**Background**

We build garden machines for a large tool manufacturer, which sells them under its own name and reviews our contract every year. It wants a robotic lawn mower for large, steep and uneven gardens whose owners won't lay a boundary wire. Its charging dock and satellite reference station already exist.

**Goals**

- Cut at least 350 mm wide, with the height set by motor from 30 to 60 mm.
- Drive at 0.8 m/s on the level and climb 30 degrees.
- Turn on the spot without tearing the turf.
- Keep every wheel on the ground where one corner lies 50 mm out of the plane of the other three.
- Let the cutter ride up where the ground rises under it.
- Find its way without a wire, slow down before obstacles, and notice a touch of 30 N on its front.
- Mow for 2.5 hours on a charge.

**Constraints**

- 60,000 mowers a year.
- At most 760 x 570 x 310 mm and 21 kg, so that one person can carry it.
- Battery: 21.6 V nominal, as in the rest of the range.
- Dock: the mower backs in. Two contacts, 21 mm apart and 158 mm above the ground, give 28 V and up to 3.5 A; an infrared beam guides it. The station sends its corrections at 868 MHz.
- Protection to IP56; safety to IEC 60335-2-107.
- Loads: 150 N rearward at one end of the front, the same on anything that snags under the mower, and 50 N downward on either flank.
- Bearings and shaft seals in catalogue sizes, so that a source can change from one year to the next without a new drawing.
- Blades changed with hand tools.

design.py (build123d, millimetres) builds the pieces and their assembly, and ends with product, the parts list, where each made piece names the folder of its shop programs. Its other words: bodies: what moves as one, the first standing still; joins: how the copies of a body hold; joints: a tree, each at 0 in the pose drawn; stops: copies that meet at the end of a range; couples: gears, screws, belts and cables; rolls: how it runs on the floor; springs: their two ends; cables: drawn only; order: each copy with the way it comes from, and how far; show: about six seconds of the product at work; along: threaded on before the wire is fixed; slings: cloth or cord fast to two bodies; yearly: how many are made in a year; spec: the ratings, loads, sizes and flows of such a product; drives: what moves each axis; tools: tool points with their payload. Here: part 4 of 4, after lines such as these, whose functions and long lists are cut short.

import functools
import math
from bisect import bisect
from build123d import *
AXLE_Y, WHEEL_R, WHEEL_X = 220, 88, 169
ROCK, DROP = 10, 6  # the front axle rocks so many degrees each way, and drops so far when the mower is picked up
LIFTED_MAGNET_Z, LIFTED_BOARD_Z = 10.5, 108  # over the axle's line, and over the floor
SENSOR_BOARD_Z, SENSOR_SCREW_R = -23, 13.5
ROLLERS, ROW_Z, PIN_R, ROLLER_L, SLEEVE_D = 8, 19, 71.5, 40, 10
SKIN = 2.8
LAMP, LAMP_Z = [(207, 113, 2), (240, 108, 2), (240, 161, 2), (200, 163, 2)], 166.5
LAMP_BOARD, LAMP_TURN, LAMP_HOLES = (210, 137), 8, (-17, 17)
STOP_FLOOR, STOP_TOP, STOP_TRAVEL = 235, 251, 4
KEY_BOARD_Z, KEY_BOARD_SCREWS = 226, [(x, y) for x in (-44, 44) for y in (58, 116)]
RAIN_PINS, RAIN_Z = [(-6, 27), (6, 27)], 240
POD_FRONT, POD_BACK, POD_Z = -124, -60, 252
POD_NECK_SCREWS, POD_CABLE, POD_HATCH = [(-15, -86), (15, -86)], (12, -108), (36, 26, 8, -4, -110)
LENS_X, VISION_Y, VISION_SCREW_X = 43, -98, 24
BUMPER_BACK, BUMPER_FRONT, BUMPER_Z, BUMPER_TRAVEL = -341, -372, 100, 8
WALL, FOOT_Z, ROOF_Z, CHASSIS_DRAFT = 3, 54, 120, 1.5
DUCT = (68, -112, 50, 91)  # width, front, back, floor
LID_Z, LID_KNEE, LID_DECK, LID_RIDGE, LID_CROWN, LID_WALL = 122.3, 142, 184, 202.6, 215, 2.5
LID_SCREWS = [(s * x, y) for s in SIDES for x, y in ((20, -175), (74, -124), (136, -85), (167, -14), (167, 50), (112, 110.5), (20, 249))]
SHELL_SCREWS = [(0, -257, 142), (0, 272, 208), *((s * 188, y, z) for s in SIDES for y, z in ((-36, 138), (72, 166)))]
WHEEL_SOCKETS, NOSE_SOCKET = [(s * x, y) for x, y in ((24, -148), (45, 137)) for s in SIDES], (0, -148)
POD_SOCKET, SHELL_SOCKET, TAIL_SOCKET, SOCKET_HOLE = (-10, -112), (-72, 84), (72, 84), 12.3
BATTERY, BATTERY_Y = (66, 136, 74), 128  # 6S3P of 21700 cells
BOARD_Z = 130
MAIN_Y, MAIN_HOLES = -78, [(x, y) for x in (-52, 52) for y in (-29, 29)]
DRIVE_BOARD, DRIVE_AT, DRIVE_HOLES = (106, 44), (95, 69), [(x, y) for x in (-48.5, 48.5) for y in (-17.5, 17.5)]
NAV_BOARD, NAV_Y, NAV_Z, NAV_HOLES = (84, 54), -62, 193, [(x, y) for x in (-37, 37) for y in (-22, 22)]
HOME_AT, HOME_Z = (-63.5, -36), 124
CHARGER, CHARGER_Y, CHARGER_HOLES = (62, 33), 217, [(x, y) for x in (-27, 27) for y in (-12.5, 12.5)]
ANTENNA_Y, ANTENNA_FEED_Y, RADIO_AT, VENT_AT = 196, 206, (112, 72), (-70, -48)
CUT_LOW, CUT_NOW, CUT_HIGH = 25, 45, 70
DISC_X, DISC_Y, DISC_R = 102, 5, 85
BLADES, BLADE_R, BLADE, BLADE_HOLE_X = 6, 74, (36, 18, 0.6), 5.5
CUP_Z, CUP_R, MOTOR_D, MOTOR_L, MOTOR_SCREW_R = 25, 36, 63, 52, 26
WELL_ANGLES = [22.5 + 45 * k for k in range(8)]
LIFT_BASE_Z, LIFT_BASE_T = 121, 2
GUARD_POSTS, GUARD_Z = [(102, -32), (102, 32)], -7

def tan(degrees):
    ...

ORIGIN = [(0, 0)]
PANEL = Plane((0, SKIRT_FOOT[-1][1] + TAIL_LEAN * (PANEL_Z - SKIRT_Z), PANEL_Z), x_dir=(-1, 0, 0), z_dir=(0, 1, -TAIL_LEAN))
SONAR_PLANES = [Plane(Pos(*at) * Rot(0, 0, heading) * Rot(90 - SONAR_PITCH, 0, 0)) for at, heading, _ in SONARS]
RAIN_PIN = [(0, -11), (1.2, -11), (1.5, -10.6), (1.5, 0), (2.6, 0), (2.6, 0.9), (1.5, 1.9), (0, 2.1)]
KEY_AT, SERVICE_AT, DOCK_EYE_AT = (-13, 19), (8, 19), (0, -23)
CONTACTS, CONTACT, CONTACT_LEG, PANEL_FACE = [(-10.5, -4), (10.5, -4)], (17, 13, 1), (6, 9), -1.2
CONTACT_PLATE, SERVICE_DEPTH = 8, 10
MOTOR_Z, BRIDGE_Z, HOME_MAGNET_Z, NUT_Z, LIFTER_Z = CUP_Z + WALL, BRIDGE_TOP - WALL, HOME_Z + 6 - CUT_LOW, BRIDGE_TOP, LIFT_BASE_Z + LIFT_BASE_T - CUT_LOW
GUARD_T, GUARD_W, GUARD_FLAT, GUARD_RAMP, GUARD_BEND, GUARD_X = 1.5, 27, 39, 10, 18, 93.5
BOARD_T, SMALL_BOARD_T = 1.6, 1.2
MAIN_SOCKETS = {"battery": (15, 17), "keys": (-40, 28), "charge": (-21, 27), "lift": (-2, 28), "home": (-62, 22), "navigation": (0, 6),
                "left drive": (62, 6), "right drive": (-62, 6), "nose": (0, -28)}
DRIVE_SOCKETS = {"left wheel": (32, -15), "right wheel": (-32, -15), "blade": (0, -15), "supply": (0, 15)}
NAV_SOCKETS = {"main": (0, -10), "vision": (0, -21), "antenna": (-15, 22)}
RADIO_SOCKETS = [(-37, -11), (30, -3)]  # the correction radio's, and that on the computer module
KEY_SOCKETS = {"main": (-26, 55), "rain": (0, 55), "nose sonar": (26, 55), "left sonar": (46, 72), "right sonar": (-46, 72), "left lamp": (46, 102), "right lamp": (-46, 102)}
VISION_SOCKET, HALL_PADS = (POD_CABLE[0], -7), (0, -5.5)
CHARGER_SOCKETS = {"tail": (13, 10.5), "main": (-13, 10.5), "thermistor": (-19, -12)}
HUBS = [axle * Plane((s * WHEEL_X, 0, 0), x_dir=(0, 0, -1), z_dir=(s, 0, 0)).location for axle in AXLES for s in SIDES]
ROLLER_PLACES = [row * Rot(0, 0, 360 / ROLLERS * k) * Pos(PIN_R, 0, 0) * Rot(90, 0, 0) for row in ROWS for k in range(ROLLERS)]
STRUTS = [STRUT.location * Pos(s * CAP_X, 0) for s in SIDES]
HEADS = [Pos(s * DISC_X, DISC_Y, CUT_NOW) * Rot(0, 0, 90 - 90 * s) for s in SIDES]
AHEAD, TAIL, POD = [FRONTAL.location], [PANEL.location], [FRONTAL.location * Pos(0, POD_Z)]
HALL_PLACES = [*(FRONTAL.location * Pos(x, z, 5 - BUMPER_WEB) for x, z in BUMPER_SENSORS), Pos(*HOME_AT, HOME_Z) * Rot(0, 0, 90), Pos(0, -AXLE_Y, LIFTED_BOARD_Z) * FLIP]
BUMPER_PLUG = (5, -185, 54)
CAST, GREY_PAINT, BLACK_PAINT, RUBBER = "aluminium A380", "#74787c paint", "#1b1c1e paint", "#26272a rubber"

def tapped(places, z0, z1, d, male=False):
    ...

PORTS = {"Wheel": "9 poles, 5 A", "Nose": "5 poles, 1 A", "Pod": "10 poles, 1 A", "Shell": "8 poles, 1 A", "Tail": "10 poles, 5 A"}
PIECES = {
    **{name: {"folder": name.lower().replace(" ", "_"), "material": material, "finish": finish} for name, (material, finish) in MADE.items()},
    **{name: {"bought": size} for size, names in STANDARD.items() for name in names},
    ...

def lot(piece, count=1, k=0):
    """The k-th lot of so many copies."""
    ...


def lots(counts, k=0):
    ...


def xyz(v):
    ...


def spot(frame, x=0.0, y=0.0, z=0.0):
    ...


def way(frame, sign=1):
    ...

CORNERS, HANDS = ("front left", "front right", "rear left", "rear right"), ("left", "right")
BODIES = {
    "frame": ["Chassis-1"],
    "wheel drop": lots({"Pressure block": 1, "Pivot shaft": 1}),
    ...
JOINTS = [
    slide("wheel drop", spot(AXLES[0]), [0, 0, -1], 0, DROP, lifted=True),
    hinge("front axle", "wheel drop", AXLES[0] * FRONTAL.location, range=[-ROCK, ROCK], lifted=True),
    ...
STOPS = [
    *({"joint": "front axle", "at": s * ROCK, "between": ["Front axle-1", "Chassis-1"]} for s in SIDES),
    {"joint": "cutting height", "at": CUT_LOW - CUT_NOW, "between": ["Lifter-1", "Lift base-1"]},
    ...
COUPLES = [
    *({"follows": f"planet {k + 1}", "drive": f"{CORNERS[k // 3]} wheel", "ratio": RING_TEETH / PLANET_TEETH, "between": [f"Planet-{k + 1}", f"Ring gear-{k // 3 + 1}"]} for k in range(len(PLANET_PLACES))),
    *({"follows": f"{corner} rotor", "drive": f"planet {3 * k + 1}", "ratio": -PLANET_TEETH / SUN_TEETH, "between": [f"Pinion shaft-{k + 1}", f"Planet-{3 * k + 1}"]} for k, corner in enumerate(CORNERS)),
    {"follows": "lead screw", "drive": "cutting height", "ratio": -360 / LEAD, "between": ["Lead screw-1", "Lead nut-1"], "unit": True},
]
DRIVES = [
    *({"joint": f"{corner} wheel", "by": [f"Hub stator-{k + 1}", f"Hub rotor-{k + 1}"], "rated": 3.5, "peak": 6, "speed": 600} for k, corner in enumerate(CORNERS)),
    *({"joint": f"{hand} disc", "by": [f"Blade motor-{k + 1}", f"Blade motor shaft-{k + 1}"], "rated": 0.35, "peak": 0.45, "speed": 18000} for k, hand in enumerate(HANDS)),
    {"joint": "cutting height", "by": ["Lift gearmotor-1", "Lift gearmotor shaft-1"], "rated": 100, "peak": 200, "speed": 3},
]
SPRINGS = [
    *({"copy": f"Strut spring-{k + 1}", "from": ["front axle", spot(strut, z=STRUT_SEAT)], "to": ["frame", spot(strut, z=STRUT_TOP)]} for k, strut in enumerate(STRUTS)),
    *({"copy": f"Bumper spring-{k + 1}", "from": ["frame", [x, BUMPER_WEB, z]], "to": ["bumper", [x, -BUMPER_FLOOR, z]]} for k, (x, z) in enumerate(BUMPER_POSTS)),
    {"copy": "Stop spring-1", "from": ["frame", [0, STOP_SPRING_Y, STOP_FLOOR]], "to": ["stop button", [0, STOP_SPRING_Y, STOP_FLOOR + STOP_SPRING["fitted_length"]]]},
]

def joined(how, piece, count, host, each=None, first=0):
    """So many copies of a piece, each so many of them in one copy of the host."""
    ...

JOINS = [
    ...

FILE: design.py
    *joined("glue", "Left lamp lens", 1, "Top shell"), *joined("glue", "Right lamp lens", 1, "Top shell"), *joined("glue", "Keypad", 1, "Top shell"), *joined("press", "Lamp bung", 2, "Top shell"),
    *joined("glue", "Stop magnet", 1, "Stop cap"), *joined("glue", "Bumper magnet", 2, "Bumper carrier"), *joined("glue", "Home magnet", 1, "Lift carriage"),
    *joined("weld", "Tail panel", 1, "Left skirt"), *joined("weld", "Tail panel", 1, "Right skirt"),
    *joined("overmould", "Charging contact", 2, "Tail panel"),
    *joined("press", "Service cap", 1, "Tail panel"),  # pushed in past its barb, and pulled off by hand to reach the socket
    *joined("glue", "Safety key", 1, "Tail panel"), *joined("glue", "Docking receiver", 1, "Tail panel"), *joined("glue", "Service socket", 1, "Tail panel"),
    *joined("glue", "Pod hood", 1, "Pod housing"), *joined("glue", "Pod window", 1, "Pod housing"), *joined("glue", "Fill light lens", 1, "Pod window"),
    *joined("solder", "Camera", 2, "Vision board"), *joined("glue", "Camera", 2, "Pod window"),
    *joined("weld", "Bumper face", 1, "Bumper carrier"), *joined("press", "Pivot bush", 2, "Front axle"),
    *joined("press", "Pivot shaft", 1, "Pressure block"), *joined("glue", "Axle magnet", 1, "Front axle"), *joined("press", "Stator pin", 4, "Motor can", 1),
    *joined("clamp", "Stub axle", 2, "Front axle cap", 1), *joined("clamp", "Stub axle", 2, "Rear axle cap", 1, 2),
    *joined("press", "Stub axle", 4, "Motor can", 1), *joined("glue", "Hub stator", 4, "Motor can", 1), *joined("press", "Hub rotor", 4, "Pinion shaft", 1),
    *joined("press", "Rotor bearing inner", 8, "Pinion shaft", 2), *joined("press", "Rotor bearing outer", 8, "Gear plate", 2), *joined("press", "Planet pin", 12, "Gear plate", 3),
    *joined("press", "Ring gear", 4, "Hub cover", 1), *joined("press", "Shaft seal", 4, "Hub shell", 1),
    *([f"Wheel bearing outer-{2 * k + n + 1}", f"{seat}-{k + 1}", "press"] for k in range(4) for n, seat in enumerate(("Hub shell", "Hub cover"))),
    *joined("overmould", "Roller", len(ROLLER_PLACES), "Roller sleeve", 1),
    *joined("weld", "Trim ring", 2, "Front wheel cover", 1), *joined("weld", "Trim ring", 2, "Rear wheel cover", 1, 2),
    *joined("glue", "Guide bush", 2, "Lift carriage"), *joined("press", "Guide rod", 2, "Chassis"), *joined("press", "Guide rod", 2, "Lift yoke"), *joined("press", "Yoke bearing outer", 1, "Lift yoke"),
    *joined("press", "Blade insert", 2 * BLADES, "Blade disc", BLADES),  # knurled and melted in with a hot tip
    *joined("press", "Stub grommet", 4, "Stub axle", 1), *joined("press", "Pod grommet", 1, "Pod base"),
    *joined("glue", "Antenna", 1, "Inner lid"), *joined("glue", "Radio antenna", 2, "Inner lid"), *joined("glue", "Vent", 1, "Inner lid"), *joined("glue", "Battery pad", 1, "Chassis"),
    *(join for name in PORTS for join in joined("press", f"{name} plug", 4 if name == "Wheel" else 1, f"{name} socket", 1)),
]

# ---- Order of assembly

UP, DOWN, FORE, AFT = [0, 0, 1], [0, 0, -1], [0, -1, 0], [0, 1, 0]


def step(copies, source=None, travel=30, **more):
    return {"put": copies, **({"from": source, "travel": travel} if source else {}), **more}


def group(name, steps, source=None, travel=30):
    return [{"group": name, "steps": steps}, step([f"@{name}"], source, travel)]


def rings(name, k):
    return lots({f"{name} bearing inner": 1, f"{name} bearing outer": 1}, k)


def hub_steps(k):
    out, back, name = way(HUBS[k]), way(HUBS[k], -1), CORNERS[k]
    def own(piece, count=1):
        return lot(piece, count, k)
    gears = [step(own("Gear plate")), step(rings("Rotor", 2 * k), back), step(rings("Rotor", 2 * k + 1), back), step(own("Pinion shaft"), out, 40),
             step(own("Hub rotor"), back), step(own("Planet pin", 3), out)]
    shell = [step(own("Hub shell")), step(own("Shaft seal"), out, 60), step(rings("Wheel", 2 * k), out, 60), step(own("Hub O-ring"), out)]
    cover = [step(own("Hub cover")), step(rings("Wheel", 2 * k + 1), back, 45), step(own("Ring gear"), back)]
    return [step(own("Motor can")), step(own("Stub axle"), out, 105), step(own("Stator pin"), [0, 0, -1], 10),
            step(own("Hub sensor board"), out), step(own("Hub stator"), out), step(own("Sensor board screw", 2), out, 35),
            *group(f"{name} gear set", gears, out), step(own("Gear plate screw", 3), out), step(own("Planet", 3), out), step(own("Carrier cap"), out), step(own("Carrier cap screw", 3), out),
            *group(f"{name} shell", shell, back, 100), *group(f"{name} cover", cover, out, 45), step(own("Closing screw", 4), out), step(own("Stub grommet"), back)]


def row_steps(row, out):
    steps = [step(lot("Omni carrier", 1, 2 * row))]
    for k in range(row * ROLLERS, (row + 1) * ROLLERS):
        roller = [step(lot("Roller sleeve", 1, k)), step(lot("Roller", 1, k), way(ROLLER_PLACES[k]), 45), step(lot("Roller pin", 1, k), way(ROLLER_PLACES[k]), 55)]
        steps += group(f"roller {k + 1}", roller, out)
    return [*steps, step(lot("Omni carrier", 1, 2 * row + 1), out)]


def wheel_steps(k):
    out, back, name, side = way(HUBS[k]), way(HUBS[k], -1), CORNERS[k], k % 2
    end = ("Front", "Rear")[k // 2]
    if end == "Front":
        tread = [*group(f"{name} outer row", row_steps(2 * k, out), out, 45), *group(f"{name} inner row", row_steps(2 * k + 1, out), back, 100),
                 step(lot("Omni bolt", 8, side), out, 70), step(lot("Omni nut", 8, side), back)]
    else:
        tread = [step(lot("Rim half", 1, 2 * side), back, 100), step(lot("Tyre", 1, side), out, 80), step(lot("Rim half", 1, 2 * side + 1), out, 45),
                 step(lot("Rim bolt", 4, side), out, 55), step(lot("Rim nut", 4, side), back, 40)]
    cover = [step(lot(f"{end} wheel cover", 1, side)), step(lot("Trim ring", 1, k), out, 10)]
    return [*hub_steps(k), *tread, *group(f"{name} wheel cover", cover, out), step(lot(f"{end} cover screw", 6, side), out)]


CARRIAGE_STEPS = [
    step(["Lift carriage-1"]), step(lot("Guide bush", 2), UP, 60), step(["Home magnet-1"], DOWN), step(lot("Motor O-ring", 2), UP, 90),
    *(step(lots({"Blade motor": 1, "Blade motor shaft": 1}, k), UP, 120) for k in range(2)), step(lot("Blade motor screw", 6), DOWN, 40)]
LIFT_STEPS = [
    step(["Lift base-1"]), step(["Lift gearmotor-1", "Lift gearmotor shaft-1"], DOWN), step(lot("Gearmotor screw", 4), UP), step(["Lead screw-1"], UP), step(["Set screw-1"], [1, 0, 0], 10),
    *group("lifter", [step(["Lifter-1"]), step(["Lead nut-1"], UP), step(lot("Lead nut screw", 2), UP)], UP, 70)]
FRONT_AXLE_STEPS = [
    step(["Front axle-1"]), step(["Pivot bush-1"], FORE), step(["Pivot bush-2"], AFT), step(["Axle magnet-1"], UP), step(["Pressure block-1"], DOWN, 50), step(["Pivot shaft-1"], FORE, 55),
    step(["Axle boot-1"], [1, 0, 0], 85), step(["Axle boot-2"], [-1, 0, 0], 85)]
STRUT_UP = way(STRUTS[0])
TAIL_OUT = way(TAIL[0])
SKIRT_STEPS = [
    step(["Left skirt-1"]), step(["Right skirt-1"], [-1, 0, 0]),
    *group("tail panel", [step(lot("Charging contact", 2)), step(["Tail panel-1"], way(TAIL[0], -1), 15)], way(TAIL[0], -1), 10),
    step(["Service cap-1", "Safety key-1", "Docking receiver-1"], TAIL_OUT), step(["Service socket-1"], way(TAIL[0], -1), 15)]
POD_STEPS = [
    step(["Pod housing-1"]), *group("vision", [step(["Vision board-1"]), step(lot("Camera", 2), FORE)], FORE, 40), step(lot("Vision board screw", 2), FORE, 40),
    *group("window", [step(["Pod window-1"]), step(["Fill light lens-1"], AFT)], FORE), step(["Pod hood-1"], UP), step(["Pod base-1"], DOWN), step(lot("Pod neck screw", 2), DOWN, 40), step(["Pod grommet-1"], DOWN, 40)]

SHELL_STEPS = [
    step(["Top shell-1"]),
    *(entry for k, plane in enumerate(SONAR_PLANES)
      for entry in group(f"sonar {k + 1}", [step(lot("Sonar sleeve", 1, k)), step(lot("Ultrasonic sensor", 1, k), way(plane.location, -1))], way(plane.location))),
    step(lot("Rain electrode", 2), UP),
    step(lot("Lamp bung", 2), UP), step(lot("Lamp board", 2), UP), step(lot("Lamp board screw", 4), UP), step(["Left lamp lens-1", "Right lamp lens-1"], UP), step(["Keypad-1"], UP), step(["Stop spring-1"], UP),
    *group("stop cap", [step(["Stop cap-1"]), step(["Stop magnet-1"], DOWN)], UP), step(lot("Stop washer", 2), DOWN), step(lot("Stop screw", 2), DOWN),
    step(["Key board-1"], DOWN), step(lot("Key board screw", 4), DOWN), step(["Left spring bracket-1"], [1, 0, 0], 50), step(["Right spring bracket-1"], [-1, 0, 0], 50), step(lot("Bracket screw", 4), DOWN)]
BUMPER_STEPS = [
    step(["Bumper beam-1"]), step(lot("Hall board", 2), FORE), step(lot("Hall board screw", 4), FORE), step(lot("Bumper spring", 2), FORE),
    *group("bumper bar", [step(["Bumper carrier-1"]), step(lot("Bumper magnet", 2), AFT), step(["Bumper face-1"], FORE, 35)], FORE, 60), step(lot("Bumper washer", 2), AFT), step(lot("Bumper screw", 2), AFT)]
LID_STEPS = [
    step(["Inner lid-1"]), step(["Pod socket-1", "Shell socket-1", "Tail socket-1"], DOWN), step(lot("Lid socket nut", 3), UP),
    step(["Antenna-1", "Vent-1"], UP), step(lot("Radio antenna", 2), DOWN, 70), step(["Navigation board-1"], DOWN, 80), step(lot("Navigation board screw", 4), DOWN)]
ORDER = [
    step(["Chassis-1"]), step(lots({"Wheel socket": 4, "Nose socket": 1}), UP), step(lot("Chassis socket nut", 5), DOWN),
    step(["Hall board-3"], UP), step(lot("Hall board screw", 2, 2), UP), step(["Hall board-4"], DOWN, 60), step(lot("Hall board screw", 2, 3), DOWN, 60),
    *group("lift", LIFT_STEPS, UP, 40), step(lot("Guide rod", 2), UP, 40), *group("carriage", CARRIAGE_STEPS, UP, 130),
    *group("yoke", [step(["Lift yoke-1"]), step(rings("Yoke", 0), DOWN, 85)], UP, 90), step(lot("Lift base screw", 4), UP),
    step(lot("Bellows", 2), DOWN, 100), step(lot("Bellows ring", 2), DOWN, 100), step(lot("Bellows ring screw", 2 * len(WELL_ANGLES)), DOWN),
    *group("front beam", FRONT_AXLE_STEPS, DOWN, 70), step(["Axle keeper-1"], DOWN), step(lot("Axle keeper screw", 4), DOWN),
    step(["Rear axle-1"], DOWN, 60), step(lot("Rear axle screw", 4), DOWN, 50),
    *(entry for k, corner in enumerate(CORNERS) for entry in group(f"{corner} wheel", wheel_steps(k), DOWN, 60)),
    step(lots({"Front axle cap": 2, "Rear axle cap": 2}), DOWN), step(lot("Axle cap screw", 16), DOWN), step(lot("Wheel plug", 4), DOWN),
    step(lot("Spring seat", 2), STRUT_UP), step(lot("Spring seat screw", 2), STRUT_UP, 55),
    step(["Main board-1", "Charging board-1", *lot("Drive board", 2)], UP, 90), step(lots({"Board screw": 12, "Charging board screw": 4}), UP),
    step(["Battery pad-1"], UP), step(["Battery-1"], UP, 90), step(["Battery clamp-1"], UP, 90),
    step(lot("Battery clamp screw", 2), UP), step(["Lid gasket-1"], UP, 100), *group("lid", LID_STEPS, UP, 100), step(lot("Lid screw", len(LID_SCREWS)), UP),
    *group("skirt", SKIRT_STEPS, UP, 170), step(lot("Skirt screw", 4), DOWN), step(["Tail plug-1", "Shell plug-1"], UP), step(["Left side guard-1", "Right side guard-1"], DOWN), step(lot("Side guard screw", 4), DOWN),
    # The shell comes down along the struts, so that both cups slide over their springs; the pod is plugged in through the hatch under it
    step(lot("Strut spring", 2), STRUT_UP, 20), *group("shell", SHELL_STEPS, STRUT_UP, 140), step(lot("Shell screw", len(SHELL_SCREWS)), DOWN, 160),
    step(["Pod plug-1"], UP), *group("pod", POD_STEPS, UP), step(lot("Pod base screw", 4), UP),
    *group("bumper", BUMPER_STEPS, DOWN, 70), step(lot("Tongue screw", 4), DOWN, 50), step(["Nose plug-1", *lot("Bumper plug", 2)], DOWN),
    step(lot("Guard carrier", 2), DOWN), step(lot("Guard carrier screw", 6), DOWN), step(lot("Disc flange", 2), DOWN), step(lot("Flange washer", 2), DOWN), step(lot("Flange nut", 2), DOWN),
    *(entry for k, hand in enumerate(HANDS) for entry in group(f"{hand} disc", [step(lot("Blade disc", 1, k)), *(step(lot(piece, BLADES, k), DOWN, 15) for piece in ("Blade insert", "Blade washer", "Blade", "Blade screw"))], DOWN)),
    step(lot("Disc screw", 6), DOWN), step(lot("Blade guard", 2), DOWN), step(lot("Blade guard screw", 4), DOWN),
    step(["Front belly cover-1", "Rear belly cover-1"], DOWN, 70), step(lot("Belly screw", 8), DOWN, 80),
]

# ---- Cables

POLES = ("#c0281e rubber", RUBBER)


def lead(d, *corners, finish=RUBBER):
    """A cable through corners (x, y, z), on the frame unless a body is named, bent to 3.3 diameters."""
    at, bodies = [Vector(*c[:3]) for c in corners], [c[3] if len(c) > 3 else "frame" for c in corners]
    ways = [(b - a).normalized() for a, b in zip(at, at[1:])]
    through = [[bodies[0], xyz(at[0]), xyz(ways[0])]]
    for corner, body, before, after in zip(at[1:], bodies[1:], ways, ways[1:]):
        reach = 3.3 * d * tan(before.get_angle(after) / 2)
        through += [[body, xyz(corner - before * reach), xyz(before)], [body, xyz(corner + after * reach), xyz(after)]]
    return {"d": d, "finish": finish, "through": [*through, [bodies[-1], xyz(at[-1]), xyz(ways[-1])]]}


def rising(socket, origin, z):
    """Out of an upright socket on a board in the box, up to z."""
    x, y = origin[0] + socket[0], origin[1] + socket[1]
    return [(x, y, BOARD_Z + BOARD_T), (x, y, z)]


def main(name, z):
    return rising(MAIN_SOCKETS[name], (0, MAIN_Y), z)


def drive(s, name, z):
    return rising(DRIVE_SOCKETS[name], (s * DRIVE_AT[0], DRIVE_AT[1]), z)


def keys(name):
    return (*KEY_SOCKETS[name], KEY_BOARD_Z - BOARD_T - 1.8)


def through_duct(x, top, rise):
    low = DUCT[3] + 4
    return [(x, -37, top), (x, -37, low), (x, 45, low), (x, 45, rise)]


def charger(name, z):
    return rising(CHARGER_SOCKETS[name], (0, CHARGER_Y), z)


def over_lift(x, y, drop):
    """From the navigation board, up into the lid's turret and past the yoke."""
    return [(x * 0.8, -28, 196), (x, -14, 202), (x, 26, 202), (x * 0.75, 44, 197), (x * 0.72, y, drop)]


def sonar_tail(k, *depths):
    return [tuple(SONAR_PLANES[k].from_local_coords((0, 0, -depth))) for depth in depths]


HUB_X, LOW_WAY = WHEEL_X + SENSOR_BOARD_Z, 62
CONTACT_ENDS = [PANEL.from_local_coords((x, y + CONTACT[1] / 2 - 0.5, -CONTACT_LEG[1] - 2)) for x, y in CONTACTS]
NOSE_SPLICE, TAIL_SPLICE = (0, -163, BUMPER_PLUG[2]), (26, 266, 182)


def side_cables(s):
    hand, other, k, rocking = HANDS[s < 0], HANDS[s > 0], s < 0, "front axle"
    front, rear, bumper_x = WHEEL_SOCKETS[k], WHEEL_SOCKETS[2 + k], s * 1.4
    hall, (spread, _, low) = spot(HALL_PLACES[k], *HALL_PADS, SMALL_BOARD_T + 1.3), BUMPER_PLUG
    radio_x, radio_y = RADIO_SOCKETS[k]
    return [
        lead(5, *main(f"{hand} drive", 150), (s * 108, -46, 146), (s * 149, -26, 138), (s * 149, 36, 138), (s * 136, 76, 158), *drive(s, "supply", 158)[::-1]),
        lead(5, *drive(s, f"{hand} wheel", 154), (s * 145, 28, 154), (s * 145, -36, 154), (s * 42, -112, 150), (*front, 146), (*front, LOW_WAY), (s * 26, -185, LOW_WAY - 2),
             (s * 26, -AXLE_Y, LOW_WAY - 2, rocking), (s * 38, -AXLE_Y, WHEEL_R, rocking), (s * HUB_X, -AXLE_Y, WHEEL_R, rocking)),
        lead(5, *drive(s, f"{other} wheel", 150), (s * 46, 96, 148), (*rear, 146), (*rear, LOW_WAY), (s * 20, 185, LOW_WAY), (s * 20, AXLE_Y, LOW_WAY), (s * 32, AXLE_Y, WHEEL_R), (s * HUB_X, AXLE_Y, WHEEL_R)),
        lead(4.5, *drive(s, "blade", 172), (s * DISC_X, DISC_Y + 17, 172), (s * DISC_X, DISC_Y + 17, CUT_NOW + MOTOR_Z + MOTOR_L - 4, "deck float")),
        lead(2.5, NOSE_SPLICE, (s * spread, -176, low), (s * spread, -232, low), (bumper_x, -255, low), (bumper_x, -255, 98), (bumper_x, -329.5, 98), (s * 30, -329.5, 90.4), (s * 46, -329.5, 90.4), tuple(hall)),
        lead(2.5, TAIL_SPLICE, (14 + 3 * s, 283, 176), (s * 10.5, 288, CONTACT_ENDS[k].Z + 1), tuple(CONTACT_ENDS[k]), finish=POLES[k]),
        lead(2.5, keys(f"{hand} sonar"), (s * 58, 70, 222), (s * 72, 20, 206), *sonar_tail(1 + k, 30, 14)),
        lead(2, keys(f"{hand} lamp"), (s * 58, 102, 222), (s * 150, 94, 196), (s * 203, 96, 159), (s * 205, 118, 159), (s * LAMP_BOARD[0], LAMP_BOARD[1], 157), (s * LAMP_BOARD[0], LAMP_BOARD[1], LAMP_Z)),
        lead(1.5, (s * 1, *keys("rain")[1:]), (s * 2, 46, 224), (RAIN_PINS[s > 0][0], 38, 224), (*RAIN_PINS[s > 0], 223.3), (*RAIN_PINS[s > 0], RAIN_Z + RAIN_PIN[0][1])),
        lead(1.2, (-radio_x, NAV_Y + radio_y, NAV_Z - 8), (s * 40, -40, NAV_Z - 8), *over_lift(s * 54, 56, 179), (s * 90, RADIO_AT[1] - 8, 179), (s * 100, RADIO_AT[1] - 5, LID_DECK - LID_WALL - 1.5)),
    ]


def tail_lead(at, depth):
    end, behind = (tuple(PANEL.from_local_coords((*at, PANEL_FACE - depth - more))) for more in (0, 8))
    return lead(2.5, TAIL_SPLICE, behind, end)


# Rails. 21.6 V, 30 A peak: battery, main fuse, stop relay, then 15 A to each drive board.
# Power: a transistor feeds all converters. It conducts only with the safety key in, from a press on the power key or a docking until the controller lets go; off, only the charger's 40 uA flow.
# 28 V, 3.5 A: tail contacts, then the charging board's fuse, diode and charger: 3 A to 25.2 V, ended at 0.3 A, and only between 0 and 45 C by the battery's thermistor.
# 12 V, 3 A (relay, lamps, key board; the lift only while armed), 5 V, 3 A (navigation, vision, tail) and 3.3 V, 0.5 A (controller, Hall switches): from the main board.
# Hub motors, 4 A peak, with Hall sensors and thermistor: outer inverters of their side's drive board, 5 mm cable through socket, beam and stub; its cores are 1.2 across.
# Blade motors, 6.2 A rated and 8 A peak, with Hall sensors and thermistor: the six-transistor bridge of their side's drive board, 4.5 mm loop.
# Lift motor, held to 0.36 A (200 N), with pulse counter: bridge on the main board, 3 mm cable. Home, bumper and lift Hall switches: controller inputs, 2.5 mm cables.
# Bumper: its magnets, south pole to the switch, give 10 mT at rest and trip it at 28 mT, after 3.5 mm. Cameras and ultrasonic sensors slow the mower to 0.3 m/s before it touches.
# Lifting: the front axle's magnet gives 55 mT on the ground, and lets its switch go after 3 mm of drop; the blades then stop. Tilt: the inertial unit.
# The drop alone stops them on every slope, even on steep climbs, where the nose grows light.
# Stop button: its magnet gives 5.6 mT at rest and 13 pressed; two switches set to 8.5 mT each hold a transistor in series with the relay's coil.
# The same chain feeds the lift and the armed line; without that line no bridge can drive, even if the relay sticks, and all six short their windings.
# A 50 ohm bypass round the relay charges the drive boards before it closes, and keeps them awake to brake; it passes 3 W at most. Braked so, the mower only creeps on a bank.
# Keys, ultrasonic sensors, rain electrodes and lamps: key board, 4 mm cable through the shell socket. Contacts, safety key, docking receiver and service socket: tail socket, charging board, main board.
# Cameras and fill light: vision board, 3.5 mm cable through the pod socket to navigation. The boards outside the sealed box are lacquered against damp.
# Every lead is finished before it is fitted. Those to lid, shell and pod lie in loops, long enough to plug them with the cover lifted.
# Battery, contact and rain leads are single cores; all others have their supply, return and signal cores in one sheath
NAV_UNDER = NAV_Z - 3 - BOARD_T
CABLES = [
    *side_cables(1), *side_cables(-1),
    *(lead(4, *rising(MAIN_SOCKETS["battery"], (pin, MAIN_Y), 174), *through_duct(x, 174, 146), (x, BATTERY_Y - BATTERY[1] / 2, 146), finish=finish)
      for pin, x, finish in zip((3.6, -3.6), (19.5, 15), POLES)),
    lead(1.5, *charger("thermistor", 146), (CHARGER_SOCKETS["thermistor"][0], BATTERY_Y + BATTERY[1] / 2, 146)),
    lead(4, *main("charge", 164), *through_duct(-15, 164, 140), (-39, 50, 141), (-40, 80, 141), (-37.5, 130, 141), (-38, 198, 150), *charger("main", 164)[::-1]),
    lead(4, *main("keys", 150), *through_duct(-19.5, 150, 178), (-41, 62, 178), (-41, 100, 178), (-40, 188, 179), (-40, 188, 152), (-44, 112, 160), (*SHELL_SOCKET, 159), (*SHELL_SOCKET, 225),
         (-122, 84, 205), (-128, 40, 194), (-112, 4, 194), (-72, 16, 218), (-26, 28, 221), keys("main")),
    lead(4, *charger("tail", 186), (-16, 214, 186), (-16, 208, 158), (22, 210, 158), (40, 190, 160), (44, 112, 160), (*TAIL_SOCKET, 159), (*TAIL_SOCKET, 225),
         (72, 120, 222), (60, 160, 196), (50, 215, 188), (38, 250, 184), TAIL_SPLICE),
    tail_lead(KEY_AT, 14), tail_lead(DOCK_EYE_AT, 9), tail_lead(SERVICE_AT, PANEL_FACE + SKIN + 2 + SERVICE_DEPTH),
    lead(3.5, *main("nose", 146), (*NOSE_SOCKET, 146), (*NOSE_SOCKET, NOSE_SPLICE[2]), NOSE_SPLICE),
    lead(2.5, NOSE_SPLICE, (12, -172, 62), (24, -186, 92), (25, -202, 97), (25, -208, 111.5), (0, -AXLE_Y - HALL_PADS[1], 111.5), (0, -AXLE_Y - HALL_PADS[1], LIFTED_BOARD_Z + 0.1)),
    lead(3, *main("lift", 146), (0, -38, 146), (0, -38, LIFT_BASE_Z - 0.8)),
    lead(2.5, *main("home", 143), (HOME_AT[0] - HALL_PADS[1], HOME_AT[1], 143), tuple(spot(HALL_PLACES[2], *HALL_PADS, SMALL_BOARD_T))),
    lead(2.5, *main("navigation", 156), (-46, -72, 156), (-46, -94, 162), (-22, -94, 170), (-22, -72, 172), (0, NAV_Y + NAV_SOCKETS["main"][1], 172), (0, NAV_Y + NAV_SOCKETS["main"][1], NAV_UNDER)),
    lead(3.5, (0, NAV_Y + NAV_SOCKETS["vision"][1], NAV_UNDER), (0, NAV_Y + NAV_SOCKETS["vision"][1], 160), (*POD_SOCKET, 160), (*POD_SOCKET, 223.3),
         (17, -112, 222.5), (17, -83, 219), (-14, -83, 219), (-14, POD_CABLE[1], 219), (*POD_CABLE, 219), (*POD_CABLE, 241.5), (POD_CABLE[0], VISION_Y - BOARD_T - 2, POD_Z + VISION_SOCKET[1])),
    lead(1.6, (-NAV_SOCKETS["antenna"][0], NAV_Y + NAV_SOCKETS["antenna"][1], NAV_Z - 2), (24, -36, 195), *over_lift(50.5, 62, 194), (39, 110, 194), (36, 185, 194), (30, ANTENNA_FEED_Y, 194), (0, ANTENNA_FEED_Y, 194), (0, ANTENNA_FEED_Y, LID_RIDGE)),
    lead(2.5, keys("nose sonar"), (30, 44, 221), (66, 42, 220), (70, -26, 198), (56, -92, 190), (24, -122, 191), (4, -143, 191), *sonar_tail(0, 22, 14)),
]

PIECES["Blade screw"]["threads"] = tapped(ORIGIN, 0, 6, 4, male=True)

product = {
    "name": "Four-wheel-drive robotic lawn mower", "yearly": 60000, "pieces": PIECES, "bodies": BODIES, "joins": JOINS, "joints": JOINTS, "stops": STOPS,
    "couples": COUPLES, "drives": DRIVES, "springs": SPRINGS, "cables": CABLES, "order": ORDER,
    "slings": [[f"{piece}-{k + 1}", "frame", body] for piece, body in (("Bellows", "deck float"), ("Axle boot", "front axle")) for k in range(2)],
    "rolls": {"along": FORE, "wheels": [[f"{corner} wheel", *(lot("Roller", 2 * ROLLERS, k) if k < 2 else lot("Tyre", 1, k - 2))] for k, corner in enumerate(CORNERS)]},
    "tools": [{"on": f"Blade disc-{k + 1}", "at": spot(head), "payload_kg": 0} for k, head in enumerate(HEADS)],
    "show": [
        {"move": {"cutting height": CUT_HIGH - CUT_NOW}, "seconds": 1},
        {"move": {"cutting height": CUT_LOW - CUT_NOW, "left disc": 360, "right disc": -360}, "seconds": 1},
        {"move": {"roll": 550, "left disc": 2160, "right disc": -2160}, "seconds": 2.2, "steady": True},
        {"move": {"front axle": ROCK / 2, "deck float": 15}, "seconds": 0.3},
        {"move": {"front axle": 0, "deck float": 0}, "seconds": 0.3},
        {"move": {"bumper": BUMPER_TRAVEL}, "seconds": 0.3},
        {"move": {"roll": 300, "bumper": 0, "cutting height": 0, "left disc": 2520, "right disc": -2520}, "seconds": 1.2},
        {"move": {"stop button": STOP_TRAVEL}, "seconds": 0.3}],
    "spec": {"size": [690, 513, 273], "grams": 18500, "volts": 21.6, "ip": 56, "run_hours": 2.5,
             "loads": [{"on": "Bumper face-1", "newtons": 150, "way": AFT, "at": [185, BUMPER_FRONT, BUMPER_Z]},  # all that the wheels can push, at one end
                       {"on": "Blade guard-1", "newtons": 150, "way": AFT, "at": [DISC_X + GUARD_X, DISC_Y - GUARD_FLAT, CUT_NOW + GUARD_Z]},  # the same, on a guard that snags
                       {"on": "Left side guard-1", "newtons": 50, "way": DOWN, "at": [245, 10, FOOT_Z]}]},
}
